Subject: Benchtop dispensing robot, four axes

Hello,

We build dispensing stations for electronics makers and fit a small robot into each. We need a benchtop cartesian dispensing robot with a table, and with a camera, laser gauge and needle adjuster on board. We would take 400 a year. It should sit in the middle of the market: price counts, but so does accuracy.

The tool shaft must reach a box of 400 by 400 by 150 mm and also turn: a full turn each way bare, and 120° each way with our cables on. It carries 7 kg, our tool included, and 90 kg cm² about its axis. The table carries 15 kg. Speeds are 1,000 mm/s level, 400 mm/s vertical and 900°/s. The tip should return within ±0.02 mm. Work with its fixture stands up to 100 mm high.

Benches are crowded: 800 mm wide, 700 deep and 950 high at most, own cables included, in every position. Two people lift it, so 60 kg at most. Mains is 100 to 240 V, drawing no more than 280 W.

Our tools clamp on a 16 mm shaft. Barrels are 10 cm³, 19 mm outside, with air up to 7 bar through 4 mm tube. The switch box has a 25-way D-sub plug and the pendant a 15-way one.

Stop buttons and guard must give a category 1 stop to IEC 60204-1, and nothing may sink when power fails. Adhesive drips, and operators lean on things: whatever shields the table's guides must bear 100 N. Fuses and plugs must be reachable while the robot stands on its bench.

We understand that you mill, turn, grind and fold sheet in house, and buy mouldings, forgings, gears, springs, castings, profiles and populated boards outside.

Regards,
Purchasing, dispensing stations

---

**What has to move, and how hard**

I allow 0.3 s to reach 1,000 mm/s (3.33 m/s²), 0.15 s to reach 400 mm/s (2.7 m/s²) and 0.2 s to reach 900°/s (79 rad/s²). The masses of my own moving parts are estimates: 3 kg for the table, 9.5 kg for the head, of which 1.5 kg also rises and falls.

| Axis | Need | Drive, running / peak | At standstill |
|---|---|---|---|
| X, table | (15 + 3) × 3.33 = 60 N | 75 / 135 N | 163 N |
| Y, head | (7 + 9.5) × 3.33 = 55 N | 75 / 135 N | 163 N |
| Z, shaft | 8.5 × (9.81 + 2.7) = 106 N | 115 / 180 N | 365 N |
| R, turn | 0.009 × 79 = 0.71 N m | 0.9 / 1.35 N m | 2.5 N m |

The margin left on X and Y, 15 and 20 N, is for friction. On Z the motor's rotor acts like ½ × 0.18 × 0.017² × (2π / 0.01)² = 10 kg more while it starts. That takes another 28 N, which the peak covers.

**Who travels: the table or the bridge**

| Choice | Alternative | Why it loses |
|---|---|---|
| Table moves, bridge is fixed | Moving bridge | Columns, beam, head and load are about 29.5 kg: 98 N, over the 75 N running |
| Two columns | One column with an arm | At 365 mm of reach the arm dips (365³ / 3) / (550³ / 48) = 4.7 times as far as a 550 mm beam of the same section |
| One wide and one thin column | Two of 90 mm | Within the same width the passage falls from 467 to 408 mm |
| Belts on X and Y | Ball screws of 10 mm lead | 1,000 mm/s needs 6,000 rpm; the belt needs 1,111 |
| R motor fixed in the head | R motor riding on Z | Its 0.5 kg adds 6 N to the load on Z, and its cables must flex |
| R through a 5:1 belt | Direct drive | The 0.5 N m motor can't give 0.71 N m |

The left column, 90 by 80 mm with walls of 5 to 8 mm, is hollow and carries the harness. The right one is a 31 by 80 mm bar bolted to the frame's side. The top of the work plate is 158 mm above the bench and the beam's underside is at 460.

**One belt axis, built twice**

X and Y share motor, belt, rails and blocks. An 18-tooth pulley of 3 mm pitch moves the belt 54 mm a turn. The driver divides a turn into 10,800 steps, so one step is 0.005 mm. The 1.4 N m motor holds 2π × 1.4 / 0.054 = 163 N; the 15 mm belt bears 300 N.

Two size 15 rails lie 60 mm apart. If all 16.5 kg hung at the shaft, 146 mm from the Y rail seats, the pull would be 162 × 146 / 60 = 394 N, or 197 N for each of two blocks.

A table that coasts into its stop at full speed carries ½ × 18 × 1² = 9 J. A pair of urethane buffers takes 9.5 J in 9 mm, before anything hard meets. The motor's rotor adds 0.3 J, which leaves 0.2 J on an estimated mass. Before release the table must be weighed and the buffers measured, and larger ones fitted if they fall short.

**Lifting and turning one shaft**

A 16 mm ball-spline shaft slides through a nut that the R belt turns. A 12 mm ball screw of 10 mm lead lifts it. The screw would run back under load, so the motor has a spring brake: 0.8 N m holds 2π × 0.8 / 0.01 = 503 N against 83 N of weight.

The shaft's line is 60 mm ahead of the screw's. Its 83 N makes 5 N m, and the wide rail bears 57 N m in pitch. The shaft's bearing pair stands 0.6 mm proud of the slider's arm, so the cap clamps the outer rings whatever the pair's exact width.

**Drips and leaning arms**

A raised cover runs through the table like a tunnel, and the carriage reaches round its edges, so drips miss the rails. With 100 N at mid-span it dips about 1.9 mm, and its own weight adds 0.15 mm. Over a flat carriage the gap would be 2 mm. The table keeps hands off the place above the carriage, but a hand close beside it could just close that gap. On the cover's edge, 72 mm off the middle, it also twists the 518 mm span, whose torsion constant is 420 mm⁴: that edge sinks by up to 100 × 72² × 518 / (4 × 81,000 × 420) = 2 mm more. That makes 4.05 mm in all, 2.05 mm too much for such a gap, so a groove 6 mm wide and 3 mm deep is milled in the carriage under each edge: 5 − 1.9 − 0.15 − 2 leaves 0.95 mm open.

**Materials and processes at 400 a year**

| Pieces | Material | Process | What it asks of the shape |
|---|---|---|---|
| Base frame | A356 | sand cast, milled | draft, a skirt of 5 to 8.7 mm, 2 to 4.5 mm of stock on milled faces |
| Columns, beam, caps, table, head frame, beam cover | 6063-T6 | extruded, cut, milled | one section throughout; most grooves and bolt ways come with it |
| Carriages, head floor, Z slider, Z bracket, belt anchors, tool plates | 6061-T6 | milled | few set-ups, corners to suit the cutter |
| Decks, fascia, head covers, brackets | DC01, mostly 1.2 and 2 mm | laser, folded, powder or zinc | straight bends |
| X cover, shaft cap | S355, 2 mm | laser; cover folded | flat blanks |
| Tray, rear panel | DX51D, 1.2 mm | laser | no bends, no paint |
| Idler shafts, R sleeve | C45 | turned | diameters reachable from the ends |
| Syringe holder | acetal | milled | a slit that closes by hand |
| Boards | FR4 | etched, populated | – |

Dies for pressure casting don't pay at this volume. A steel weldment with the casting's walls would add some 20 kg to the frame and break the 60 kg limit.

Bought: motors with encoders, rails, screw, spline, bearings, belts, pulleys, chains, supply, camera, gauge and adjuster.

**Getting cables to a head that moves three ways**

The harness climbs the left column, crosses the beam through bushed ways and enters the head by a chain of 76 mm bend radius. Camera cable, laser cable and air tube leave in one wrapped bundle, which hangs in a loop beside the head to give Z and R their slack. A second, smaller chain serves the needle adjuster.

**Stopping safely**

The stop circuit brakes the axes and opens the power relays 0.4 s later. Stopping from 1,000 mm/s in that time takes 18 × 2.5 = 45 N, within the running force. The Z brake closes at once. When the mains fails, the brake's supply must be cut at once, and stored charge must keep the Z motor holding until the brake has closed; how much it takes has to be worked out from the brake's closing time.

**Order of assembly, and getting back in**

Feet, X rails, drive and carriage go on the frame first, then decks, cover, table and columns. The loaded tray is screwed on from below. The Y axis is built in the beam and the head on a bench; both then go on the machine. Dowels from frame to columns to caps to beam keep Y square to X. Rear panel and fascia close last, after the plugs are in.

With the fascia off (two screws), a hand reaches the fuses and plugs through openings 58 mm high. The I/O board lies behind the rear panel.

**Check against the brief**

| Target | Verdict |
|---|---|
| 400 × 400 × 150 mm | met at the shaft |
| Full turn each way bare; 120° with cables | met bare; 135° allowed with cables, the loop's slack to be tested |
| 7 kg, 90 kg cm², 15 kg, and speeds | met by calculation; friction to be tested |
| ±0.02 mm | to be tested |
| Work 100 mm high | met: the tip rises 119 mm above the work plate |
| 800 × 700 × 950 mm | height met: 844. Width not shown: about 710 over the hanging bundle, which leaves 90 for its swing, to be tested; if it swings wider it needs a stay. Depth not shown: about 630 without plugs, which leaves 70 for front and rear ones together; their length and cable bends are to be worked out |
| 60 kg | met: 53 kg, estimated |
| 100 to 240 V, 280 W | voltage met; draw to be tested, since the supply can give 48 × 7.3 = 350 W; the main board must cap it, at a level still to be worked out |
| 16 mm shaft, barrel, plugs | met: shaft 16 mm, seat 19.15 mm for the 19 mm barrel, 25- and 15-way sockets |
| 7 bar | union and adapter rated for it; the whole line to be tested |
| Category 1 stop | missed: provided, but one stuck contact can defeat it; to be tested once the second channel is in |
| Nothing sinks | held once the brake has closed, 503 N against 83 N; missed until then, and the sink to be tested |
| 100 N on the shield | met by calculation, at about 144 MPa against a yield of 355 MPa and with 0.95 mm left open over the carriage; the gap to be tested |
| Fuses and plugs in reach | met: openings 58 mm high in front and 72 mm behind; the mains fuse is in the inlet |
| 400 a year | processes chosen for it |
| Middle-market price | not costed; parts and hours must be priced before release |

Limits that stay open:

- The tool plate ends 22 mm above the needle's tip, and the gauge post stands 44 mm above the work plate. On work lower than 22 mm the two can meet over part of the plate, the more so as R turns. Such work needs a fixture or a path taught clear, and the controller needs a keep-out zone round the post and the needle adjuster, which stands 43 mm above the plate. That zone is to be worked out.
- The left 35 mm of the shaft's box lies in front of the left column, so a fixture can't fill that strip and also travel back between the columns. The buyer must be asked whether 365 mm will do; if not, the left column must stand 35 mm further out, on a wider frame and under a longer beam.
- The tool plate sits on two pairs of dowels with 0.02 mm of room. Some plates will need fitting by hand, so one hole of each pair must become a slot, as in the table.

Weak spots that I don't accept:

- The stop loop has a single channel. One stuck contact could leave the axes live with the guard open, so it needs a second, monitored channel; its room on the main board, and contacts to match in switch box, pendant and guard, are to be worked out.
- The power supply is screwed on from under the tray, so changing it means tipping the robot, and 53 kg can crush a hand. It must come out through the front or rear opening instead; which boards have to make way is to be worked out.

The changes called for above are not yet in the model that follows, among them the Z motor's hold when the mains fails, the second stop channel and the power supply's way out. I won't release it until all are in and the open points are settled.

design.py (build123d, millimetres) builds the pieces and their assembly, and ends with product, the parts list, where each made piece names the folder of its shop programs. Its other words: bodies: what moves as one, the first standing still; joins: how the copies of a body hold; joints: a tree, each at 0 in the pose drawn; stops: copies that meet at the end of a range; couples: gears, screws, belts and cables; cables: drawn only; order: each copy with the way it comes from, and how far; show: about six seconds of the product at work; slings: cloth or cord fast to two bodies; carries: the load of its use; yearly: how many are made in a year; spec: the ratings, loads, sizes and flows of such a product; drives: what moves each axis; tools: tool points with their payload. Part 1 of 5:

FILE: design.py
"""Four-axis benchtop dispensing robot, twin column, 400 x 400 x 150 mm, with camera, laser gauge and needle adjuster."""

import math
from functools import cache

from build123d import *


TRAVEL, Z_TRAVEL, R_TURN = 400, 150, 360
OVERRUN = 1  # from each end of travel to its buffer
Z_BELOW_TOP = 20

# Metric screws: pitch, clearance hole, counterbore and its depth
PITCH = {3: 0.5, 4: 0.7, 5: 0.8, 6: 1.0, 8: 1.25}
CLEAR = {3: 3.4, 4: 4.5, 5: 5.5, 6: 6.6, 8: 9}
COARSE = {3: 3.6, 4: 4.8}  # in folded covers
SINK = {3: (6.5, 3.5), 4: (8, 4.5), 5: (10, 5.5), 8: (14, 8.5)}
COUNTERSINK = {3: 6.72, 4: 8.96}  # ISO 10642
CLINCH_HOLE, DOWEL, LEAD_IN = 4.2, 4, 0.5
SHEET, PLATE, PCB = 1.2, 2, 1.6


def both(half, middle=0):
    return middle - half, middle + half


def grid(across, along):
    return [(a, b) for a in across for b in along]


def square(side, a=0, b=0, other=None):
    return grid((a - side / 2, a + side / 2), (b - (other or side) / 2, b + (other or side) / 2))


def ring(radius, *angles):
    return [(radius * math.cos(math.radians(a)), radius * math.sin(math.radians(a))) for a in angles]


def moved(spots, a, b):
    return [(p + a, q + b) for p, q in spots]


# Base
BASE_HALF, RIGHT_COLUMN_W = 292, 31
DECK_HALF, DECK_Z, DECK_HEM, DECK_R = BASE_HALF - 0.5, 124, 22, 6
FRAME_HALF, FRAME_FRONT, FRAME_BACK, RIM_Z = 287, -254, 303, 10
FRAME_UNDER, FRAME_TOP, FRAME_WALL, FRAME_STOCK, DRAFT = 94, 102, 8, 3, 1.2
SEAT_Z, WEB = 104, 8  # rail seats, and the metal between them and the motor
TABLE_X, TABLE_Y = 36, 25  # middle of the X stroke
DECK_RIB, BED_RIB, CROSS_RIBS = 78, 60, (-80, 130)
FRAME_WINDOWS = [((-250, -70), (-210, -105)), ((-250, -70), (-55, 105)), ((-150, -70), (160, 260)),
                 ((145, 250), (-210, -105)), ((145, 250), (-55, 105)), ((145, 240), (160, 260))]
FRONT_NOTCHES, REAR_NOTCH = (((-228, -45), 68), ((-19, 228), 68)), ((-235, -15), 82)  # width and top: with fascia or rear panel off, a hand reaches fuse, plugs and boards
FEET = grid((-262, 262), (-239, 288))
FRONT_TRAY_SPOT = (-32, -245)
TRAY_SPOTS = grid((-277, 277), (-200, -40, 100)) + [(160, 294), FRONT_TRAY_SPOT]
DECK_SCREW_X, DECK_SCREW_Z, DECK_FLANGE = (-230, -60, 130, 230), 98.5, 34
DECK_OPENING = 67  # each side of the X axis
LUG_X, LUG_Z, LUG_HALF, LUG_CHAMFER = 286, 17, 290, 5

# Fascia
FASCIA_HALF, FASCIA_Y, FASCIA_LOW = 282, -315, RIM_Z - 2 * SHEET
CREASE_Z, FASCIA_TOP, SLOPE = 85, 120, 34
SLOPE_RUN = (FASCIA_TOP - CREASE_Z) / math.tan(math.radians(SLOPE))
FASCIA_BACK, FASCIA_SCREW = -255.5, (-275, 21)
RECESS_W, RECESS_Y, RECESS_Z = 136, -272, 60
SOCKET_Z, SWITCH_BOX_X, PENDANT_X = 79, 9, 66
DSUB = {15: (33.32, 24.66, 28.8), 25: (47.04, 38.38, 42.5), 37: (63.5, 54.84, 59.1)}  # IEC 60807-3: screw spacing, socket shell and rear-mount cut-out
DSUB_SHELL_H, DSUB_CUTOUT_H, COAT = 7.9, 11.4, 0.1
LAN_SPOT, LAN_CUTOUT = (76, 26), (15, 14)
LAMP_X, LAMP_UP = 229, 30

STANDOFF, BOARD_EDGE = 8, 5
MAIN_BOARD, MAIN_AT = (200, 120), (-128, -176)
DRIVER_BOARD, DRIVERS_AT = (60, 130), grid(range(22, 209, 62), (-171,))
IO_BOARD, IO_AT = (130, 90), (-85, 195)
FRONT_BOARD, HEAD_BOARD = (124, 30), (38, 84)
MAIN_PLUGS = {"supply": (-90, -38), "resistor": (58, -40), "R": (80, -35), "Z": (80, -11), "Y": (80, 13), "X": (80, 37),
              "IO": (-76, 52), "fan": (-58, 52), "X home": (-46, 52), "Y home": (-33, 52), "LAN": (-17, 52), "head": (17, 52), "front": (38, 52), "lamp": (54, 52)}
DRIVER_PLUGS = {"bus": (-7, -58), "encoder": (13, -58), "motor": (25, 24)}
IO_PLUGS = {"main": (0, -37), "port": (0, 37), "interlock": (50, -37), "adjuster": (-57, -26), "gauge": (-57, -8)}
FRONT_PLUG, SOCKETS_UP = (0, -9), 5
HEAD_PLUGS = {"trunk": (-11, 0), "Z motor": (8, 27), "Z encoder": (9, 18), "Z brake": (10, 9), "Z home": (9, 0), "R home": (9, -9), "R encoder": (9, -18), "R motor": (8, -27)}
SUPPLY_AT, SUPPLY_SIZE, SUPPLY_SPOTS = (-185, -2), (115, 215, 30), square(50, other=150)
FILTER_AT, FILTER_SPOTS = (-215, 180), grid((-30, 30), (0,))
RESISTOR_AT, RESISTOR_SPOTS, RESISTOR_LUG = (-60, -40), [(-10.7, -19.8), (10.7, 19.8)], 2.5
EARTH_AT, FRAME_EARTH_AT, PANEL_EARTH_AT, DECK_EARTH_AT = (-245, 235), (-245, 262), (-88, 66), (-143, 195)
TRAY_VENTS = grid(range(-5, 236, 12), (-171,))  # under the drivers; the fan draws this air across the boards and the supply
PANEL_SPOTS = grid((-245, -5), (22, 76))
INLET_AT, INLET_SPOTS = (-205, 47), grid((-20, 20), (0,))
FAN_AT, FAN_SPOTS = (-138, 46), square(50)
IO_PORT_AT, INTERLOCK_AT = (-60, 30), (-60, 62)

# The linear axis that X and Y share: x along the travel, z up from the rail seats. All
RAIL_LENGTH, RAIL_W, RAIL_H, RAIL_GAUGE, RAIL_PITCH = 516, 15, 12.5, 60, 60  # size 15 profile rail
RAIL_HOLES = [k * RAIL_PITCH for k in range(-4, 5)]
RAIL_SPOTS = grid(RAIL_HOLES, (-RAIL_GAUGE / 2, RAIL_GAUGE / 2))
SHOULDER_H, SHOULDER_AT = 2, -(RAIL_GAUGE + RAIL_W) / 2
BLOCK_H, BLOCK_HOLES, BLOCKS = 24, grid((0,), (-13, 13)), square(52, other=RAIL_GAUGE)
BLOCK_SPOTS = [spot for a, b in BLOCKS for spot in moved(BLOCK_HOLES, a, b)]
CARRIAGE_HALF, CARRIAGE_T = 40, 9
CARRIAGE_TOP, CARRIAGE_MID = BLOCK_H + CARRIAGE_T, BLOCK_H + CARRIAGE_T / 2
BELT_PITCH, PULLEY_TEETH, BELT_LENGTH, BELT_T, BELT_W, BELT_Z = 3, 18, 1005, 1.25, 15, 2.5  # 3GT, which bears 300 N at this width
BELT_TOOTH, BELT_SQUEEZE = 1.15, 0.15
FEED_PER_TURN = BELT_PITCH * PULLEY_TEETH
PULLEY_AT, PULLEY_R, PULLEY_FLANGE, HUB_SCREW_Z = (BELT_LENGTH - FEED_PER_TURN) / 4, 8.2, 21, -2.5
MOTOR_PILOT, MOTOR_SQUARE, MOTOR_FLANGE, MOTOR_LENGTH = 36, 50, 5, 65  # 60 mm stepper frame
ENCODER_H = 12
MOTOR_SPOTS, IDLER_HOLES = square(MOTOR_SQUARE, PULLEY_AT), grid((0,), (-20, 20))
IDLER_SPOTS, IDLER_WAY, IDLER_T, IDLER_LIP = moved(IDLER_HOLES, -PULLEY_AT, 0), 26, 26, 2
IDLER_SEAT, IDLER_RACE, IDLER_BORE = 19, 6, 16  # two bearings 698
IDLER_BEARINGS, IDLER_CAP_HOLES = (-WEB - IDLER_LIP - IDLER_RACE, -WEB - IDLER_T), grid((-14, 14), (0,))
IDLER_TOWER, IDLER_FLANGE, WASHER_T = (36, 24), 12, 0.8
TENSION_SPOTS = grid((-13, 13), (-WEB - 4.5,))  # two screws draw the idler block outward and hold it square
CLIP_Z = IDLER_BEARINGS[1] - 0.85
ANCHOR_T, ANCHOR_HALF, ANCHOR_LOW, CLAMP_T = 8, 15, 2, 3
ANCHOR_SPOTS, PINCH_SPOTS = grid((-11, 11), (PULLEY_R - ANCHOR_T / 2,)), grid((-5, 5), (21,))
BUFFER, BUFFER_SPOTS, SWITCH_AT = 18, grid((-7, 7), (CARRIAGE_MID,)), 26  # a pair of buffers takes 9.5 J in the 9 mm before anything hard meets
END_FACE = TRAVEL / 2 + OVERRUN + CARRIAGE_HALF + BUFFER
SWITCH_H, SWITCH_SINK, VANE_L = 15, 7, 13
SWITCH_HOLES, VANE_HOLES = grid((-9.5, 9.5), (0,)), grid((-17.5, -10.5), (0,))

END_BLOCK_T, END_BLOCK_HALF = 12, 65
END_BLOCK_AT = END_FACE + END_BLOCK_T / 2
RAIL_PADS = [(both(END_BLOCK_AT), ys) for ys in ((-44, -16), (16, 44))]
END_PADS = [(both(END_BLOCK_T / 2 + 1, x), both(END_BLOCK_HALF + 2)) for x in both(END_BLOCK_AT)]
DRIVE_SEATS, SEAT_R = [(both(32, PULLEY_AT), both(32)), (both(24, -PULLEY_AT), both(34))], 10.5
FRAME_WAY, SPOT_FACE, TOOLING_HOLES = (-PULLEY_AT, 50), 18, grid(both(DECK_RIB + 15, TABLE_X), (-150, 200))

# X cover and table, in the X axis's frame
X_COVER_HALF, X_COVER_TOP, X_SKIRT, X_COVER_T = 72, 44, 9, 2
COVER_GROOVE = (6, 3)  # width and depth, in the carriage under each edge of the cover, which sinks up to 4.05 mm when leaned on
END_BOLTS, X_COVER_SCREWS = (-52, 52), (-60, 60)
TABLE_L, TABLE_W, TABLE_TOP, TABLE_T, TABLE_LEG, WORK_PLATE_T = 160, 170, 51, 4.5, 11.5, 3
TABLE_EDGE, FIXTURE_PITCH = 79, (37.5, 40)
TABLE_SPOTS, TABLE_DOWELS = square(2 * FIXTURE_PITCH[0], other=2 * TABLE_EDGE), grid((0,), (-TABLE_EDGE, TABLE_EDGE))
TABLE_SLOT, TABLE_SLOT_DEPTH = (6, DOWEL + 0.04), 9  # one dowel places the table; the other stands in a slot that points at the first, and only keeps it from turning
FIXTURE_SPOTS = [(i * FIXTURE_PITCH[0], j * FIXTURE_PITCH[1]) for i in range(-2, 3) for j in (-1, 0, 1) if (i, j) != (0, -1)]
FIXTURE_DOWELS, WORK_PLATE_SPOTS = grid((-60, 60), (-TABLE_EDGE,)), grid((-10, 10), (-36, 11))
ADJUSTER_PLATE_T, ADJUSTER_PLATE_Y = 6, (73, 183)
ADJUSTER_TOP = TABLE_TOP + ADJUSTER_PLATE_T
ADJUSTER_PLATE_SPOT, POST_AT, POST_H = (-62, TABLE_EDGE + 1), (60, TABLE_EDGE + 1), 41
ADJUSTER_AT, ADJUSTER_HOLES = (-17, 145), grid((-20, 20), (0,))
AMPLIFIER_AT, AMPLIFIER_HOLES, AMPLIFIER_H = (0, 100), grid((-22, 40), (0,)), 22

# Cable chains: bend radius, height, width, links in the bend, fixed run, moving run
X_CHAIN, X_LOOP = (37, 16, 20, 6, 330, 45), (-112, -160, 136)
X_CHAIN_FIXED, X_CHAIN_MOVING = grid((-324, -312), (-23,)), grid((-38, -24), (21,))
Y_CHAIN, Y_LOOP = (76, 26, 30, 9, 165, 262), (17, 201, 668)
Y_CHAIN_FIXED, Y_CHAIN_MOVING = grid((-155, -135), (-21,)), grid((-252, -232), (23,))
HOOD_X, HOOD_Y, HOOD_H, HOOD_SPOTS = (-163, -135), (174, 250), 26, grid((-128,), (186, 238))
HOOD_WAY, HOOD_WAY_D = (-149, 225), 14

# Bridge
BRIDGE_Y, BRIDGE_DEPTH, BEAM_Z, BEAM_H, CAP_T = 163, 80, 460, 114, 19
LEFT_COLUMN_X, LEFT_COLUMN_W, RIGHT_COLUMN_Z = -265, 90, 25
BRIDGE_MID, LEFT_COLUMN_MID = BRIDGE_Y + BRIDGE_DEPTH / 2, LEFT_COLUMN_X + LEFT_COLUMN_W / 2
BOLT_ROWS = (-20, 20)  # each side of the bridge's middle
TOP_DOWEL, END_DOWELS = (11, -8), grid((-42, 20), (-WEB / 2,))  # from column to cap, and from cap to beam: they keep Y square to X
LEFT_TOP_DOWEL, RIGHT_TOP_DOWEL = (CAP_T - LEFT_COLUMN_W / 2 - TOP_DOWEL[0], TOP_DOWEL[1]), (RIGHT_COLUMN_W - CAP_T + TOP_DOWEL[0], TOP_DOWEL[1])
LEFT_PORTS, LEFT_DOWELS = grid(((CAP_T - LEFT_COLUMN_W) / 2, 25), BOLT_ROWS), grid(both(37), (0,))
RIGHT_BOLTS, RIGHT_DOWELS, RIGHT_DOWEL = grid(BOLT_ROWS, (42, 84)), grid((-28, 28), (63,)), 6
COLUMN_WAY, COLUMN_WALL, COLUMN_GROOVES, COLUMN_R = 36, 5, (-16, 20), 3
COLUMN_PAD = both(LEFT_COLUMN_W / 2 + 3, LEFT_COLUMN_MID), both(BRIDGE_DEPTH / 2 + 3, BRIDGE_MID)
SIDE_PAD = both(35, BRIDGE_MID)
CONTROLLER_Z, CONTROLLER_SIZE, HUB_Z, HUB_SIZE = 143, (61, 72, 119), 135, (30, 49, 150)
CONTROLLER_SPOTS = grid((0,), (CONTROLLER_Z - 6, CONTROLLER_Z + CONTROLLER_SIZE[2] + 6))
HUB_X, COLUMN_PORT, PORT_D = 29, (-4, 330), 22
AIR_AT, AIR_HOLE = (COLUMN_PORT[0], 402), [(-9, -9)]
HUB_SPOTS = grid((HUB_X,), (HUB_Z - 5, HUB_Z + HUB_SIZE[2] + 5))

# Beam, in the Y axis's frame: y up, z toward the front
BEAM_LOW, BEAM_FRONT = -61, 39
BEAM_HIGH, BEAM_BACK, BEAM_MID = BEAM_LOW + BEAM_H, BEAM_FRONT - BRIDGE_DEPTH, BEAM_FRONT - BRIDGE_DEPTH / 2
Y_MID = LEFT_COLUMN_X + CAP_T + END_FACE
BEAM_END = BASE_HALF + RIGHT_COLUMN_W - CAP_T - Y_MID
MOUTH, STRIP_HALF, STRIP_Z, STRIP_T, STRIP_RIBS = (-43, 46), 34, 34.5, 3, range(-11, 12, 2)
BEAM_PORTS = grid((BEAM_LOW + 7, BEAM_HIGH - 7), (-5, BEAM_BACK + 7))
TOP_GROOVE, BACK_GROOVES, DRIVE_WINDOW = -20, (-21, 21), 65
FLOOR_WAYS, ROOF_WAYS, BEAM_WAY, BEAM_WALL = (-246, -224), (-212, -190), 20, 11
LEAD_GROOVE = (-3.5, 0), both(2.5, SWITCH_AT + 4.5), (-29, CARRIAGE_MID)  # in the left cap, from the home switch to the back of the beam
STRIP_SEAT, FOAM_SEAT, STRIP_LEAD_IN = 3, 10, 0.7  # pushed into its foam, the beam cover comes out of the right cap
MOTOR_COVER, MOTOR_COVER_SPOTS = (72, 48), grid((PULLEY_AT - 45, PULLEY_AT + 45), (0,))
LID_SPOTS = grid((-PULLEY_AT,), both(37))
CARRIAGE_RIBS, RIB_TOP = ((-42, -35), (35, 45)), 43
HEAD_BOLTS = grid((-36, 36), [sum(rib) / 2 for rib in CARRIAGE_RIBS])
HEAD_DOWELS = grid((-16, 16), (sum(CARRIAGE_RIBS[1]) / 2,))

# Head: origin on the tool shaft, level with the cover's lower edge
HEAD_X, HEAD_Y, HEAD_Z = -210, 56, 497
HEAD_HALF, HEAD_FRONT, HEAD_TOP, HEAD_LOW, HEAD_CROWN, HEAD_R = 70, -33, 347, -21, 8, 3
SPINE_BACK = BRIDGE_Y + BEAM_FRONT - RIB_TOP - HEAD_Y
SPINE_T, SPINE_WALL, SPINE_HALF, SPINE_FRONT = 9, 4, HEAD_HALF - SHEET - 0.1, 30
SPINE_FACE, HEAD_STEP = SPINE_BACK - SPINE_T, SPINE_FRONT - 2 * SHEET
HEAD_SCREWS, FLOOR_SCREW = grid((37,), (11, 108, 203, 297)), (3, 7)
CLAMP_HEIGHTS, SIDE_CLAMP, CLAMP_SCREW, BUNDLE_OFF = (18, 182), (-6, 221), (-13, -4), 10
SEAT_HALF, Z_SHOULDER_H, Z_SHOULDER_W = 63.5, 1.5, 3  # the frame's milled face, which carries floor, rail and bracket
FLOOR_Z, FLOOR_TOP, FLOOR_LEFT = 2, 20, -20
FLOOR_LOW, FLOOR_REAR, FLOOR_WEB = -10, 2, (40, 10)  # under the slider the floor lies lower, behind a web
FLOOR_BOLTS, FLOOR_DOWELS = grid((-42, 0, 44), (-4,)) + [(-42, 14)], grid((-56, 56), (-4,))
CHIN_SPOTS = grid((-45, 45), (SPINE_BACK - SPINE_T / 2,))
SCREW_AT, SCREW_LEAD, NUT_HOLES, NUT_L = (12, 60), 10, ring(17, 30, 150, 210, 330), 28  # ball screw 12 x 10
SCREW_BEARING_Z = FLOOR_REAR - 6.5
SUPPORT_HOLES = ring(17.5, 45, 135, 225, 315)  # FK8 support unit
Z_RAIL_X, Z_RAIL_MID, Z_RAIL_SIZE, Z_RAIL_HOLES = SCREW_AT[0], 114, (220, 42, 9.5), grid(range(-100, 101, 40), both(11.5))  # wide miniature rail, size 15
Z_BLOCK_SIZE, Z_BLOCK_HOLES, Z_BLOCK_UP = (55, 60, 16), square(20, other=45), 17
SLAB_X, SLAB_FRONT, SLAB_T, EAR_Y, EAR_TOP, PAD_TOP = (-17, 62), 46, 22, 66, 33, 40
RISER_X, RISER_Y, ARM_Z, PAIR_TOP = (8, 44), (31, 41.5), 43, 57
PAIR_PROUD = 0.6  # the shaft's bearing pair stands above the arm, so the cap clamps its outer rings at any width of the pair
ARM_TOP = PAIR_TOP - PAIR_PROUD
Z_BLOCK_SPOTS = moved([spot[::-1] for spot in Z_BLOCK_HOLES], Z_RAIL_X, Z_BLOCK_UP)
Z_BUFFER_SIZES, Z_BUFFER_AT, Z_VANE_AT = ((12, 18), (10, 24)), ((44, 56), (37, 54)), (54, 57)  # below and above; each may give 7.5 mm before anything hard meets
SLIDER_Z = FLOOR_REAR + Z_BUFFER_SIZES[0][1] + OVERRUN + Z_TRAVEL - Z_BELOW_TOP
BRACKET_Z, BRACKET_H, BRACKET_HALF = SLIDER_Z + Z_BELOW_TOP + OVERRUN + SLAB_T + Z_BUFFER_SIZES[1][1], 52, 32
BRACKET_BOLTS, BRACKET_DOWELS, Z_SWITCH_Z = square(44, SCREW_AT[0], BRACKET_Z + 27, other=20), grid(both(26, SCREW_AT[0]), (BRACKET_Z + 27,)), 6
COUPLING_Z, COUPLING_SCREWS = BRACKET_Z + 20, (4, 16)
Z_MOTOR_LENGTH, BRAKE_H = 40, 22
SHAFT_D, SHAFT_END, SHAFT_SHOULDER, SHAFT_CAP_HOLES = 16, -66, PAIR_TOP - 12, ring(15.5, 30, 150, 270)
SLEEVE_D, SLEEVE_LOW, SLEEVE_TOP, SPLINE_NUT_D, SPLINE_NUT_Z, R_CAP_HOLES = 40, -1, 52, 31, 4, square(45)
R_TEETH, R_RADII, R_BELT, R_BELT_T, R_HUB_TOP, R_LOCK_Z = (80, 16), (25.2, 4.85), (26, 41), 0.6, 49, 46  # 2GT, 240 long, 15 wide
R_MOTOR_AT, R_MOTOR_HOLES, R_MOTOR_PILOT = (-42.5, 54.4), square(31), 22  # 42 mm stepper frame
R_PILLAR, R_PLATE_SPOTS = 30, [(-57, 25), (-57, 85), (-27, 85)]
R_VANE_HOLES, R_SWITCH_X, R_SWITCH_SPOTS = ring(23, 90, 270), -42, grid((-54,), (-5, 5))
HEAD_BOARD_AT, HEAD_WAY, HEAD_WAY_D = (-42, 170), (-49, 248), 24
SHELF_X, SHELF_SPOTS = (-37, 15), grid((-20, 9), (220,))

# Tool: origin at the shaft's lower end
CLAMP_H, CLAMP_X, CLAMP_HALF, SLIT, PINCH_AT = 30, (-15, 21), 13, 1.5, (14, 20)
HANGER_T, HANGER_Y, HANGER_Z, HANGER_SPOTS = 8, (-48, 28), (-152, 17), grid((-8.5, 8.5), (12,))
CAMERA_AT, CAMERA_Z, CAMERA_SIZE, CAMERA_HOLES = (34, -36), -42, (46, 36, 36), grid((-14, 14), (0,))
CAMERA_ARM_T, CAMERA_ARM_SPOTS = 12, grid((-41, -28), (-38,))
HANGER_DOWELS, CAMERA_ARM_DOWELS, DOWEL_DEPTH = grid((-9, 9), (4.5,)), grid((-42, -28), (-48,)), 6
LASER_Z, LASER_X, LASER_SPOTS, LASER_FLANGE_SPOTS = (-149, -76), (-11, 49), [(-3, -137), (40, -86)], grid((10,), (-139, -88))
NEEDLE_AT, NEEDLE_TILT, BARREL_D = (-42, -16, -174), 25, 19  # 10 cm3 syringe
HOLDER_Z, HOLDER_T, HOLDER_SCREWS, THUMB_X = 100, 14, (28, 40), -20
GUIDE_Z, GUIDE_T, GUIDE_SCREW, LUG_T = 50, 10, 19, 8
HOLDER_SLIT, COLLAR_D, INSERT_D, RELIEF_AT = 2.5, 25, 5, (16, -70)
NEEDLE_L, LUER_Z, BARREL_Z, BARREL_FLANGE = 13, 27, (34, 124), 2
HOLDER_BACK = CLAMP_X[0] - HANGER_T - NEEDLE_AT[0]

# Where the sub-assemblies stand
X_AXIS = Location(Plane((TABLE_X, TABLE_Y, SEAT_Z), x_dir=(0, 1, 0), z_dir=(0, 0, 1)))
Y_AXIS = Location(Plane((Y_MID, BRIDGE_Y + BEAM_FRONT, BEAM_Z - BEAM_LOW), x_dir=(1, 0, 0), z_dir=(0, -1, 0)))
AXES = (X_AXIS, Y_AXIS)
TABLE, SADDLE = CARRIAGES = [axis * Pos(-TRAVEL / 2, 0, 0) for axis in AXES]
LEFT_COLUMN, RIGHT_COLUMN = Pos(LEFT_COLUMN_MID, BRIDGE_MID, 0), Pos(BASE_HALF, BRIDGE_MID, 0)
HEAD = Pos(HEAD_X, HEAD_Y, HEAD_Z)
SLIDER, TOOL = HEAD * Pos(0, 0, SLIDER_Z), HEAD * Pos(0, 0, SHAFT_END)
SCREW_AXIS, R_MOTOR = HEAD * Pos(*SCREW_AT, 0), HEAD * Pos(*R_MOTOR_AT, 0)
TILT = Pos(NEEDLE_AT) * Rot(NEEDLE_TILT, 0, 0)
SYRINGE = TOOL * TILT
X_CHAIN_AT, Y_CHAIN_AT = Pos(X_LOOP) * Rot(0, 0, -90), Pos(Y_LOOP) * Rot(90, 0, 0)
ON_SLOPE = Pos(LAMP_X, FASCIA_Y, CREASE_Z) * Rot(SLOPE, 0, 0) * Pos(0, LAMP_UP, 0)
SWITCH_ON_END = Location(Plane((-END_FACE - SWITCH_SINK, SWITCH_AT, CARRIAGE_MID), x_dir=(0, 1, 0), z_dir=(1, 0, 0)))
VANE_ON_CARRIAGE = Location(Plane((-CARRIAGE_HALF, SWITCH_AT, CARRIAGE_MID), x_dir=(0, -1, 0), z_dir=(-1, 0, 0)))
SWITCH_ON_BRACKET = Location(Plane((BRACKET_HALF, Z_VANE_AT[1] - SCREW_AT[1], Z_SWITCH_Z), x_dir=(0, 1, 0), z_dir=(1, 0, 0)))
VANE_ON_SLIDER = Pos(*Z_VANE_AT, PAD_TOP) * Rot(0, 0, -90)
SWITCH_ON_FLOOR = Location(Plane((R_SWITCH_X, 0, R_HUB_TOP + 0.5), x_dir=(0, 0, 1), z_dir=(1, 0, 0)))
Z_BRACKET = SCREW_AXIS * Pos(0, 0, BRACKET_Z)
SHELF_Z = Y_LOOP[2] + Y_CHAIN[0] - Y_CHAIN[1] / 2 - HEAD_Z
CHAIN_FOOT_T = Y_LOOP[2] - Y_CHAIN[0] - Y_CHAIN[1] / 2 - BEAM_Z - BEAM_H

WAYS = {"+X": (1, 0, 0), "-X": (-1, 0, 0), "+Y": (0, 1, 0), "-Y": (0, -1, 0), "+Z": (0, 0, 1), "-Z": (0, 0, -1)}
CUT, UP, DOWN = Mode.SUBTRACT, (Align.CENTER, Align.CENTER, Align.MIN), (Align.CENTER, Align.CENTER, Align.MAX)


# Features that the pieces share

def on(side, level, spots=((0, 0),), frame=Location()):
    """Places on a face that looks toward side. Spots give the two other coordinates, in the order x, y, z."""
    k, across = "XYZ".index(side[1]), (0, 1, 0) if side[1] == "X" else (1, 0, 0)
    return [frame * Location(Plane((*spot[:k], level, *spot[k:]), x_dir=across, z_dir=WAYS[side])) for spot in spots]


def seen_from(frame, places):
    return [frame.inverse() * place for place in places]


def sunk(places, depth):
    return [place * Pos(0, 0, -depth) for place in places]


def block(xs, ys, zs, mode=Mode.ADD, r=0, axis=Axis.Z):
    """A box between limits, with its edges along axis rounded."""
    box = Solid.make_box(xs[1] - xs[0], ys[1] - ys[0], zs[1] - zs[0], Plane((xs[0], ys[0], zs[0])))
    add(box.fillet(r, box.edges().filter_by(axis)) if r else box, mode=mode)


def disc(d, zs, mode=Mode.ADD, spots=((0, 0),)):
    with Locations(*on("+Z", zs[0], spots)):
        Cylinder(d / 2, zs[1] - zs[0], align=UP, mode=mode)


def drill(places, d, depth):
    with Locations(*places):
        Cylinder(d / 2, depth, align=DOWN, mode=CUT)


def tap(places, m, depth):
    """A blind thread, with the tap drill three pitches deeper."""
    drill(places, m, depth)
    drill(places, round(m - PITCH[m], 1), depth + 3 * PITCH[m])


def counterbore(places, m, through, depth=None):
    drill(places, CLEAR[m], through)
    drill(places, SINK[m][0], depth or SINK[m][1])


def countersink(places, m, through):
    with Locations(*places):
        CounterSinkHole(CLEAR[m] / 2, COUNTERSINK[m] / 2, through, 90)


def seat(places, d, depth):
    """A bored seat with its lead-in."""
    drill(places, d, depth)
    with Locations(*places):
        Cone(d / 2, d / 2 + LEAD_IN, LEAD_IN, align=DOWN, mode=CUT)


def outline(plane, corners, r=0):
    """A closed sketch. A corner (a, b, radius) has its own rounding."""
    with BuildSketch(plane) as sketch:
        with BuildLine():
            Polyline(*[corner[:2] for corner in corners], close=True)
        make_face()
        for a, b, *own in corners:
            if radius := own[0] if own else r:
                fillet(sketch.vertices().sort_by_distance((a, b, 0))[0], radius)
    return sketch.sketch


def prism(axis, limits, corners, mode=Mode.ADD, r=0):
    """An outline drawn in the two other coordinates, in the order x, y, z, and extruded between limits."""
    plane = {"X": Plane.YZ.offset(limits[0]), "Y": Plane.XZ.offset(-limits[0]), "Z": Plane.XY.offset(limits[0])}[axis]
    extrude(outline(plane, corners, r), limits[1] - limits[0], dir=WAYS["+" + axis], mode=mode)


def beside(points, t):
    """The line that runs t to the left of points."""
    steps = [(Vector(b) - Vector(a)).normalized() for a, b in zip(points, points[1:])]
    lefts = [Vector(-s.Y, s.X) for s in (steps[0], *steps, steps[-1])]
    return [tuple(Vector(p) + (a + b) * (t / (1 + a.dot(b))))[:2] for p, a, b in zip(points, lefts, lefts[1:])]


def folded(axis, limits, points, t=SHEET, r=None):
    """Bent sheet. Points run along one face, the metal lies to their left, and r is the inner radius."""
    r = r or t
    lefts = [(Vector(b) - Vector(a)).cross(Vector(c) - Vector(b)).Z > 0 for a, b, c in zip(points, points[1:], points[2:])]
    near = [(*p, radius) for p, radius in zip(points, (0, *(r + t * left for left in lefts), 0))]
    far = [(*p, radius) for p, radius in zip(beside(points, t), (0, *(r + t * (not left) for left in lefts), 0))]
    prism(axis, limits, near + far[::-1])


def turned(corners, mode=Mode.ADD):
    """A body of revolution about z, from its (radius, z) outline."""
    revolve(outline(Plane.XZ, corners), Axis.Z, mode=mode)


def board_holes(size):
    """In the corners, and midway along a long board."""
    return grid(both(size[0] / 2 - BOARD_EDGE) + (0,) * (size[0] > 150), both(size[1] / 2 - BOARD_EDGE))


def dsub_screws(pins, a=0, b=0):
    return grid(both(DSUB[pins][0] / 2, a), (b,))


def dsub_outline(wide, high, r):
    """A D with sides that lean 10 degrees, so wide over its rounded corners."""
    lean = math.radians(10)
    top = wide / 2 - r + r / math.tan(math.pi / 4 - lean / 2)
    low = top - high * math.tan(lean)
    return [(-low, -high / 2, r), (low, -high / 2, r), (top, high / 2, r), (-top, high / 2, r)]


def dsub_cutout(pins, x, y, z):
    """The plug's shell passes through it and goes over the socket's. The jack screws stand in its two ears."""
    corners = dsub_outline(DSUB[pins][2] + 2 * COAT, DSUB_CUTOUT_H + 2 * COAT, 3.4)
    prism("Y", both(2, y), [(a + x, b + z, r) for a, b, r in corners], CUT)
    block(both(DSUB[pins][0] / 2 + 1.6, x), both(2, y), both(1.6, z), CUT, r=1.55, axis=Axis.Y)


def t_groove(place):
    """The section of a groove for M4 square nuts DIN 557, with its mouth at place and its floor toward -y."""
    half = [(2.25, 0), (2.25, -2), (4, -2), (4, -5.5)]
    return outline(Plane.XY, half + [(-a, b) for a, b in half[::-1]]).moved(place)


TRAY_BOARD_SPOTS = [spot for size, at in [(MAIN_BOARD, MAIN_AT), (IO_BOARD, IO_AT), *((DRIVER_BOARD, at) for at in DRIVERS_AT)]
                    for spot in moved(board_holes(size), *at)]
FRONT_SOCKETS = ((25, SWITCH_BOX_X), (15, PENDANT_X))
X_TENSION = on("-X", FRAME_FRONT - TABLE_Y, TENSION_SPOTS, X_AXIS)
END_BOLT_SPOTS = grid(both(END_BLOCK_AT), END_BOLTS)
X_CHAIN_DECK = on("+Z", DECK_Z - X_LOOP[2], X_CHAIN_FIXED, X_CHAIN_AT)
DECK_NUTS = X_CHAIN_DECK + on("+Z", DECK_Z, HOOD_SPOTS)
X_CHAIN_PLATE = on("-Z", SEAT_Z + TABLE_TOP - X_LOOP[2], X_CHAIN_MOVING, X_CHAIN_AT)
Y_CHAIN_BEAM = on("+Y", -Y_CHAIN[0] - Y_CHAIN[1] / 2, Y_CHAIN_FIXED, Y_CHAIN_AT)
Y_CHAIN_SHELF = on("+Y", Y_CHAIN[0] - Y_CHAIN[1] / 2, Y_CHAIN_MOVING, Y_CHAIN_AT)
HOLDER_PLACES = on("-X", HOLDER_BACK - LUG_T, grid(HOLDER_SCREWS, (HOLDER_Z + HOLDER_T / 2,)))
GUIDE_PLACES = on("-X", HOLDER_BACK - LUG_T, [(GUIDE_SCREW, GUIDE_Z + GUIDE_T / 2)])
CLAMP_FRAMES = [*(Pos(0, HEAD_FRONT, z) for z in CLAMP_HEIGHTS), Pos(-HEAD_HALF, *SIDE_CLAMP) * Rot(-90, 0, -90)]
CLAMP_PLACES = [place for frame in CLAMP_FRAMES for place in on("-Y", 0, [CLAMP_SCREW], frame)]


# Base

def drafted(xs, ys, z, height, r, mode=Mode.ADD, frame=Location(), draft=DRAFT):
    """A cast pad, rib or pocket, which narrows away from level z."""
    with BuildSketch(Plane((sum(xs) / 2, sum(ys) / 2, z), x_dir=(1, 0, 0), z_dir=(0, 0, height))) as root:
        RectangleRounded(xs[1] - xs[0], ys[1] - ys[0], r)
    extrude(root.sketch.moved(frame), abs(height), taper=draft, mode=mode)


@cache
def base_casting():
    """The frame as cast: a ribbed plate on a skirt, parted at the plate's top."""
    low, pads = RIM_Z - FRAME_STOCK, SEAT_Z + FRAME_STOCK + 1 - FRAME_TOP
    front, back, depth = FRAME_FRONT - FRAME_STOCK - 1, FRAME_BACK + FRAME_STOCK + 1, FRAME_TOP - low
    with BuildPart() as room:
        with BuildSketch(Plane.XY.offset(low - 1)):
            with Locations((0, (FRAME_FRONT + FRAME_BACK) / 2)):
                Rectangle(2 * (FRAME_HALF - FRAME_WALL + 1), FRAME_BACK - FRAME_FRONT - 2 * (FRAME_WALL - 3))
            with Locations(*[(x + math.copysign(5, x), y) for x, y in FEET]):
                Rectangle(30, 21, mode=CUT)
            with Locations(*TRAY_SPOTS):
                Rectangle(14, 14, mode=CUT)
            with Locations((FRAME_HALF - FRAME_WALL + 1, BRIDGE_MID)):
                Rectangle(13, SIDE_PAD[1] - SIDE_PAD[0], mode=CUT)
        extrude(amount=FRAME_UNDER - low + 1, taper=DRAFT)
        for x in both(BED_RIB, TABLE_X):
            drafted(both(3.5, x), (FRAME_FRONT - 5, FRAME_BACK + 5), FRAME_UNDER + 1, -12, 3, CUT)
        for y in CROSS_RIBS:
            drafted(both(FRAME_HALF + 5), both(3.5, y), FRAME_UNDER + 1, -31, 3, CUT)
        fillet([edge for edge in room.edges() if max(corner.Z for corner in edge.vertices()) > FRAME_UNDER - 0.1 and not edge.is_interior], 2.2)
    with BuildPart() as casting:
        drafted(both(FRAME_HALF), (front, back), FRAME_TOP, -depth, 12)
        drafted((FRAME_HALF - 12, BASE_HALF + FRAME_STOCK + 1), SIDE_PAD, FRAME_TOP, -depth, 4)
        for xs in ((-LUG_HALF - 4, 14 - FRAME_HALF), (FRAME_HALF - 14, LUG_HALF + 4)):
            drafted(xs, (front - 0.5, FRAME_FRONT + 14), FRAME_TOP, -depth, 4)
        for x in both(DECK_RIB, TABLE_X):
            drafted(both(3.5, x), (FRAME_FRONT + 14, FRAME_BACK - 14), FRAME_TOP, DECK_Z + 1 - FRAME_TOP, 3)
        for xs, ys in RAIL_PADS + END_PADS:
            drafted(xs, ys, FRAME_TOP - SEAT_Z, pads, 4, frame=X_AXIS)
        drafted(*COLUMN_PAD, FRAME_TOP, pads, 5)
        for xs, ys in FRAME_WINDOWS:
            drafted(xs, ys, FRAME_UNDER - 1, FRAME_TOP - FRAME_UNDER + 2, 20, CUT, draft=3)
        for (xs, top), y in (*((notch, FRAME_FRONT) for notch in FRONT_NOTCHES), (REAR_NOTCH, FRAME_BACK)):
            drafted(xs, both(13, y), low - 1, top - low + 1, 4, CUT)
        add(room.part, mode=CUT)
    return casting.part


def make_base_frame():
    """The machined faces and holes, within the casting."""
    through = SEAT_Z - FRAME_UNDER
    with BuildPart() as frame:
        block((-BASE_HALF, BASE_HALF), (FRAME_FRONT, FRAME_BACK), (RIM_Z, DECK_Z - SHEET))
        for s in (-1, 1):
            block(both(5, s * (LUG_HALF + 5)), both(20, FRAME_FRONT), (0, DECK_Z), CUT)
            corner = [(LUG_HALF - LUG_CHAMFER, FRAME_FRONT), (LUG_HALF, FRAME_FRONT), (LUG_HALF, FRAME_FRONT + LUG_CHAMFER)]
            prism("Z", (DECK_HEM - 0.5, DECK_Z), [(s * x, y) for x, y in corner], CUT)
        block(*COLUMN_PAD, (SEAT_Z, DECK_Z), CUT)
        with Locations(X_AXIS):
            across = both(END_BLOCK_HALF + 4)
            block(both(END_FACE + 20), across, (SHOULDER_H, 20), CUT)
            block(both(END_FACE + 20), (SHOULDER_AT, across[1]), (0, 20), CUT)
            for x in both(RAIL_LENGTH / 2 + 15):
                block(both(15, x), across, (0, 20), CUT)
            for xs, ys in DRIVE_SEATS:
                block(xs, ys, (-WEB - 3, -WEB), CUT, r=SEAT_R)
        drill(on("+Z", 0, RAIL_SPOTS + MOTOR_SPOTS + IDLER_SPOTS, X_AXIS), 4, through)
        drill(on("+Z", 0, END_BOLT_SPOTS, X_AXIS), 5, through + 1)
        drill(on("+Z", 0, [(PULLEY_AT, 0)], X_AXIS), MOTOR_PILOT + 0.04, through)
        drill(on("+Z", 0, [(-PULLEY_AT, 0)], X_AXIS), IDLER_WAY, through)
        drill(on("+Z", 0, [FRAME_WAY], X_AXIS), 10, through)
        drill(on("+Z", FRAME_TOP, TOOLING_HOLES), CLEAR[6], through)
        drill(on("+Z", SEAT_Z, frame=LEFT_COLUMN), COLUMN_WAY, through)
        drill(on("+Z", SEAT_Z, LEFT_PORTS, LEFT_COLUMN), CLEAR[8], through)
        drill(on("+Z", SEAT_Z, LEFT_DOWELS, LEFT_COLUMN), DOWEL, through)
        drill(on("-Z", FRAME_UNDER, LEFT_PORTS, LEFT_COLUMN) + on("-Z", FRAME_UNDER, [FRAME_EARTH_AT]), SPOT_FACE, SEAT_Z - WEB - FRAME_UNDER)
        drill(on("+Z", FRAME_TOP, [FRAME_EARTH_AT]), 4, through)
        tap(on("-Z", RIM_Z, FEET), 8, 15)
        tap(on("-Z", RIM_Z, TRAY_SPOTS), 4, 10)
        drill(X_TENSION, CLEAR[4], 12)
        for side, y in (("-Y", FRAME_FRONT), ("+Y", FRAME_BACK)):
            tap(on(side, y, grid(DECK_SCREW_X, (DECK_SCREW_Z,))), 4, 8.5)
        tap(on("-Y", FRAME_FRONT, grid(both(LUG_X), (LUG_Z,))), 3, 7)
        drill(on("+Y", FRAME_BACK, PANEL_SPOTS), 4, FRAME_WALL)
        drill(on("+X", 0, RIGHT_BOLTS, RIGHT_COLUMN), 8, 21)
        drill(on("+X", 0, RIGHT_DOWELS, RIGHT_COLUMN), RIGHT_DOWEL, 21)
        add(base_casting(), mode=Mode.INTERSECT)
    return frame.part


def deck_blank(seam):
    """A deck cover from seam to the right edge: top, side, front and rear flanges, and the side's two mitred returns."""
    front, back, low, r = FRAME_FRONT - SHEET, FRAME_BACK + SHEET, DECK_Z - DECK_FLANGE, DECK_R - SHEET
    x, z, back_x = DECK_HALF - DECK_R, DECK_Z - DECK_R, DECK_HALF - 26
    mitre = [(x + 0.1, z + 0.1), (back_x, z - x + back_x), (back_x, low - 1)]
    with BuildPart() as deck:
        folded("Y", (front + DECK_R, back - DECK_R), [(DECK_HALF, DECK_HEM), (DECK_HALF, DECK_Z), (seam, DECK_Z)], r=r)
        folded("X", (seam, x), [(back, low), (back, DECK_Z), (front, DECK_Z), (front, low)], r=r)
        folded("Z", (DECK_HEM, z), [(back_x, front), (DECK_HALF, front), (DECK_HALF, back), (back_x, back)], r=r)
        for y in (front, back):
            prism("Y", both(2, y), beside(mitre, 0.12) + beside(mitre, -0.12)[::-1], CUT)
        block((seam - 5, seam + DECK_OPENING), both(END_FACE + END_BLOCK_T + 0.3, TABLE_Y), (DECK_Z - 2, DECK_Z + 1), CUT, r=1)
        block(both(TENSION_SPOTS[1][0] + 7, seam), both(2, front), both(7, low), CUT, r=2, axis=Axis.Y)  # room for the X belt's tension screw
    return deck.part


def deck_screw_holes(xs):
    for side, y in (("-Y", FRAME_FRONT - SHEET), ("+Y", FRAME_BACK + SHEET)):
        drill(on(side, y, grid(xs, (DECK_SCREW_Z,))), COARSE[4], SHEET)


def make_right_deck():
    with BuildPart() as deck:
        add(deck_blank(TABLE_X + 0.1))
        block(both(3, DECK_HALF), (SIDE_PAD[0] - 2, SIDE_PAD[1] + 2), (0, FRAME_TOP + 3), CUT, r=2, axis=Axis.X)
        deck_screw_holes(DECK_SCREW_X[2:])
    return deck.part


def make_left_deck():
    with BuildPart() as deck:
        add(deck_blank(0.1 - TABLE_X).mirror(Plane.YZ))
        block(both(LEFT_COLUMN_W / 2 + 0.7, LEFT_COLUMN_MID), both(BRIDGE_DEPTH / 2 + 0.7, BRIDGE_MID), both(2, DECK_Z), CUT, r=COLUMN_R)
        deck_screw_holes(DECK_SCREW_X[:2])
        drill(DECK_NUTS, CLINCH_HOLE, SHEET)
        drill(on("+Z", DECK_Z, [HOOD_WAY]), HOOD_WAY_D, SHEET)
        drill(on("+Z", DECK_Z, [DECK_EARTH_AT]), 4, SHEET)
    return deck.part


FASCIA_LINE = [(FASCIA_BACK, FASCIA_TOP), (FASCIA_Y + SLOPE_RUN, FASCIA_TOP), (FASCIA_Y, CREASE_Z), (FASCIA_Y, FASCIA_LOW), (FRAME_FRONT + 16, FASCIA_LOW)]
FASCIA_INSIDE = beside(FASCIA_LINE, SHEET)


def under_slope(y):
    """The height of the slope's inner face."""
    return FASCIA_INSIDE[2][1] + (y - FASCIA_INSIDE[2][0]) * math.tan(math.radians(SLOPE))


def make_fascia():
    """Its lower flange slides under the tray and its top edge meets the decks, so the two screws at its ends hold it, and it comes off while the robot stands."""
    inner = Vector(RECESS_Y, under_slope(RECESS_Y))
    square_to_slope = Vector(0, 3).rotate(Axis.Z, SLOPE)
    recess = [(FASCIA_Y - 5, RECESS_Z), (RECESS_Y, RECESS_Z), tuple(inner - square_to_slope)[:2], tuple(inner + square_to_slope)[:2], (FASCIA_Y - 5, FASCIA_TOP)]
    with BuildPart() as fascia:
        folded("X", both(FASCIA_HALF), FASCIA_LINE)
        prism("X", both(RECESS_W / 2, TABLE_X), recess, CUT)
        for x, y in FEET[::2]:
            block(both(30, x), both(17, y), (0, RIM_Z), CUT, r=2)
        block(both(LAN_CUTOUT[0] / 2, LAN_SPOT[0]), both(2, FASCIA_Y), both(LAN_CUTOUT[1] / 2, LAN_SPOT[1]), CUT)
        drill([ON_SLOPE], 8.2, SHEET)
        block(both(6, FRONT_TRAY_SPOT[0]), (FRONT_TRAY_SPOT[1] - 6, 0), (0, RIM_Z), CUT, r=2)
    return fascia.part


def make_fascia_end():
    top, brow, crease, chin, _ = FASCIA_INSIDE
    notch = FASCIA_BACK - 4.5
    with BuildPart() as end:
        prism("X", (0, SHEET), [top, (*brow, SHEET), (*crease, SHEET), (*chin, SHEET), (notch, chin[1]), (notch, DECK_HEM + 1), (FASCIA_BACK, DECK_HEM + 1)])
        drill(on("+X", SHEET, [FASCIA_SCREW]), COARSE[3], SHEET)
    return end.part


def make_socket_plate():
    left, right = both(RECESS_W / 2, TABLE_X)
    front, bend = FASCIA_Y + SHEET, RECESS_Y - SHEET
    top = under_slope(bend)
    with BuildPart() as plate:
        folded("X", (left + SHEET, right - SHEET), [(RECESS_Y, top), (RECESS_Y, RECESS_Z), (front, RECESS_Z)])
        folded("Z", (RECESS_Z + SHEET, top), [(left, front), (left, RECESS_Y), (right, RECESS_Y), (right, front)])
        block((left, right), (front, bend - 0.3), (RECESS_Z - SHEET, RECESS_Z))
        for x in (left - SHEET, right):
            block((x, x + SHEET), (front, bend - 0.3), (RECESS_Z + 0.2, RECESS_Z + SHEET))
        prism("X", (left - 2, right + 2), [(front, FASCIA_INSIDE[2][1] - 0.4), (front + 0.6, under_slope(front + 0.6)), (bend, top), (bend, top + 1), (front, top + 1)], CUT)
        for pins, x in FRONT_SOCKETS:
            dsub_cutout(pins, x, RECESS_Y, SOCKET_Z)
    return plate.part


BRACKET_INSIDE = FASCIA_HALF - SHEET - PLATE


def make_right_fascia_bracket():
    inner, low, high = BRACKET_INSIDE, *both(4.5, LUG_Z)
    with BuildPart() as bracket:
        folded("Z", (low, high), [(LUG_HALF + 0.5, FRAME_FRONT), (inner, FRAME_FRONT), (inner, FASCIA_SCREW[0])], PLATE)
        block((inner, inner + PLATE), both(8, FASCIA_SCREW[0]), (low, FASCIA_SCREW[1] + 5))
        drill(on("-Y", FRAME_FRONT - PLATE, [(LUG_X, LUG_Z)]), CLEAR[3], PLATE)
        drill(on("+X", inner + PLATE, [FASCIA_SCREW]), CLINCH_HOLE, PLATE)
    return bracket.part


def make_left_fascia_bracket():
    with BuildPart() as bracket:
        add(make_right_fascia_bracket().mirror(Plane.YZ))
    return bracket.part

def make_tray():
    with BuildPart() as tray:
        with BuildSketch():
            with Locations((0, (FRAME_FRONT + FRAME_BACK) / 2)):
                Rectangle(2 * (FRAME_HALF - 3), FRAME_BACK - FRAME_FRONT)
            with Locations(*[(x + math.copysign(10, x), y + math.copysign(10, y)) for x, y in FEET]):
                RectangleRounded(50, 50, 5, mode=CUT)
            with Locations(*TRAY_VENTS):
                SlotOverall(50, 5, rotation=90, mode=CUT)
        extrude(amount=SHEET)
        drill(on("+Z", SHEET, TRAY_SPOTS + moved(SUPPLY_SPOTS, *SUPPLY_AT) + moved(FILTER_SPOTS, *FILTER_AT)), CLEAR[4], SHEET)
        drill(on("+Z", SHEET, TRAY_BOARD_SPOTS), CLINCH_HOLE, SHEET)
        drill(on("+Z", SHEET, [EARTH_AT]), 4, SHEET)
        drill(on("+Z", SHEET, moved(RESISTOR_SPOTS, *RESISTOR_AT)), CLEAR[3], SHEET)
    return tray.part


def make_rear_panel():
    (left, right), top = REAR_NOTCH
    with BuildPart() as panel:
        block((left - 18, right + 18), (0, SHEET), (RIM_Z, top + 6), r=2, axis=Axis.Y)
        block(both(14, INLET_AT[0]), both(2), both(24, INLET_AT[1]), CUT, r=2, axis=Axis.Y)
        for k in range(-3, 4):
            block(both(2.4, FAN_AT[0] + 7.5 * k), both(2), both(math.sqrt(28 ** 2 - (7.5 * k) ** 2) // 1, FAN_AT[1]), CUT, r=2, axis=Axis.Y)
        dsub_cutout(37, IO_PORT_AT[0], 0, IO_PORT_AT[1])
        drill(on("+Y", SHEET, [INTERLOCK_AT]), 16.2, SHEET)
        drill(on("+Y", SHEET, [PANEL_EARTH_AT]), 4, SHEET)
        drill(on("+Y", SHEET, moved(INLET_SPOTS, *INLET_AT)), CLEAR[3], SHEET)
        drill(on("+Y", SHEET, PANEL_SPOTS + moved(FAN_SPOTS, *FAN_AT)), CLEAR[4], SHEET)
    return panel.part


def bare_board(size, holes=True):
    with BuildPart() as board:
        block(both(size[0] / 2), both(size[1] / 2), (0, PCB), r=2)
        if holes:
            drill(on("+Z", PCB, board_holes(size)), 3.2, PCB)
    return board.part


def make_main_board():
    return bare_board(MAIN_BOARD)


def make_driver_board():
    return bare_board(DRIVER_BOARD)


def make_io_board():
    return bare_board(IO_BOARD)


def make_front_board():
    return bare_board(FRONT_BOARD, holes=False)


def make_head_board():
    return bare_board(HEAD_BOARD)


# The linear axis that X and Y share

def make_idler_block():
    along, across = (side / 2 for side in IDLER_TOWER)
    with BuildPart() as idler:
        block(both(along), both(30), (0, IDLER_T), r=3)
        seat(on("+Z", IDLER_T), IDLER_SEAT, IDLER_T - IDLER_LIP)
        drill(on("+Z", IDLER_T), IDLER_BORE, IDLER_T)
        tap(on("+Z", IDLER_T, IDLER_CAP_HOLES), 3, 6)
        with BuildSketch():
            with Locations(*IDLER_HOLES):
                SlotOverall(9, CLEAR[4])
        extrude(amount=IDLER_FLANGE, mode=CUT)
        for y in both(across + 10):
            block(both(along), both(10, y), (IDLER_FLANGE, IDLER_T), CUT)
        tap(on("-X", -along, [(y, -WEB - z) for y, z in TENSION_SPOTS]), 4, 16)
    return idler.part


def make_idler_cap():
    with BuildPart() as cap:
        block(*(both(side / 2) for side in IDLER_TOWER), (0, PLATE), r=2)
        drill(on("+Z", PLATE), IDLER_BORE, PLATE)
        drill(on("+Z", PLATE, IDLER_CAP_HOLES), CLEAR[3], PLATE)
    return cap.part


IDLER_END, IDLER_COLLAR = CLIP_Z - 2.5, (-WEB - IDLER_LIP, -6)
FLAT_AT, IDLER_TIP = 3.5, 17
IDLER_SIZES = (8.006, 10.5, 7.98, 6, 0.75)  # diameters of journal, collar, pulley seat and DIN 6799 groove, and the groove's width


def make_idler_shaft():
    journal, collar, pulley, clip = (d / 2 for d in IDLER_SIZES[:4])
    groove = (CLIP_Z, CLIP_Z + IDLER_SIZES[4])
    with BuildPart() as shaft:
        turned([(0, IDLER_END), (journal - LEAD_IN, IDLER_END), (journal, IDLER_END + LEAD_IN), (journal, groove[0]), (clip, groove[0]), (clip, groove[1]),
                (journal, groove[1]), (journal, IDLER_COLLAR[0]), (collar, IDLER_COLLAR[0]), (collar, IDLER_COLLAR[1]), (pulley, IDLER_COLLAR[1]),
                (pulley, IDLER_TIP - LEAD_IN), (pulley - LEAD_IN, IDLER_TIP), (0, IDLER_TIP)])
        block((FLAT_AT, 6), both(6), both(2.5, HUB_SCREW_Z), CUT)
    return shaft.part


SPACER_D, SPACER_L = (IDLER_SEAT - 0.1, IDLER_BORE), IDLER_BEARINGS[0] - IDLER_BEARINGS[1] - IDLER_RACE


def make_idler_spacer():
    with BuildPart() as spacer:
        disc(SPACER_D[0], (0, SPACER_L))
        drill(on("+Z", SPACER_L), SPACER_D[1], SPACER_L)
    return spacer.part


JAW_TEETH = [BELT_PITCH * k for k in range(-4, 5)]
BELT_TOP, CLAMP_AT = BELT_Z + BELT_W, PULLEY_R + BELT_T - BELT_SQUEEZE


def make_belt_anchor():
    """It is laid against the belt's teeth; the clamp then squeezes the belt's back until it meets the lip."""
    with BuildPart() as anchor:
        block(both(ANCHOR_HALF), (PULLEY_R - ANCHOR_T, PULLEY_R), (ANCHOR_LOW, BLOCK_H))
        block(both(ANCHOR_HALF), (PULLEY_R, CLAMP_AT), (BELT_TOP + 1.2, BLOCK_H))
        for x in JAW_TEETH:
            block(both(0.95, x), (PULLEY_R - BELT_TOOTH, PULLEY_R + 0.1), (ANCHOR_LOW - 2, BELT_TOP + 1), CUT, r=0.94, axis=Axis.Y)
        tap(on("+Z", BLOCK_H, ANCHOR_SPOTS), 3, 8)
        drill(on("+Y", CLAMP_AT, PINCH_SPOTS), CLEAR[3], ANCHOR_T + BELT_T)
    return anchor.part


def make_belt_clamp():
    with BuildPart() as clamp:
        block(both(ANCHOR_HALF), (-CLAMP_T, 0), (ANCHOR_LOW, BLOCK_H), r=1, axis=Axis.Y)
        drill(on("+Y", 0, PINCH_SPOTS), 3, CLAMP_T)
    return clamp.part


def make_home_vane():
    with BuildPart() as vane:
        folded("Y", both(4), [(VANE_HOLES[0][0] - 3.5, 0), (0.5, 0), (0.5, VANE_L)], 1)
        drill(on("+Z", 1, VANE_HOLES), CLEAR[3], 1)
    return vane.part


SWITCH_POCKET, POCKET_R = (both(13.5), both(4), (0, SWITCH_SINK)), 2.2


def switch_pocket(frame):
    """The home switch is sunk in the end face, out of the way of a carriage that runs into its buffers."""
    with Locations(frame * SWITCH_ON_END):
        block(*SWITCH_POCKET, CUT, r=POCKET_R)
    tap(on("+Z", 0, SWITCH_HOLES, frame * SWITCH_ON_END), 3, 6.5)
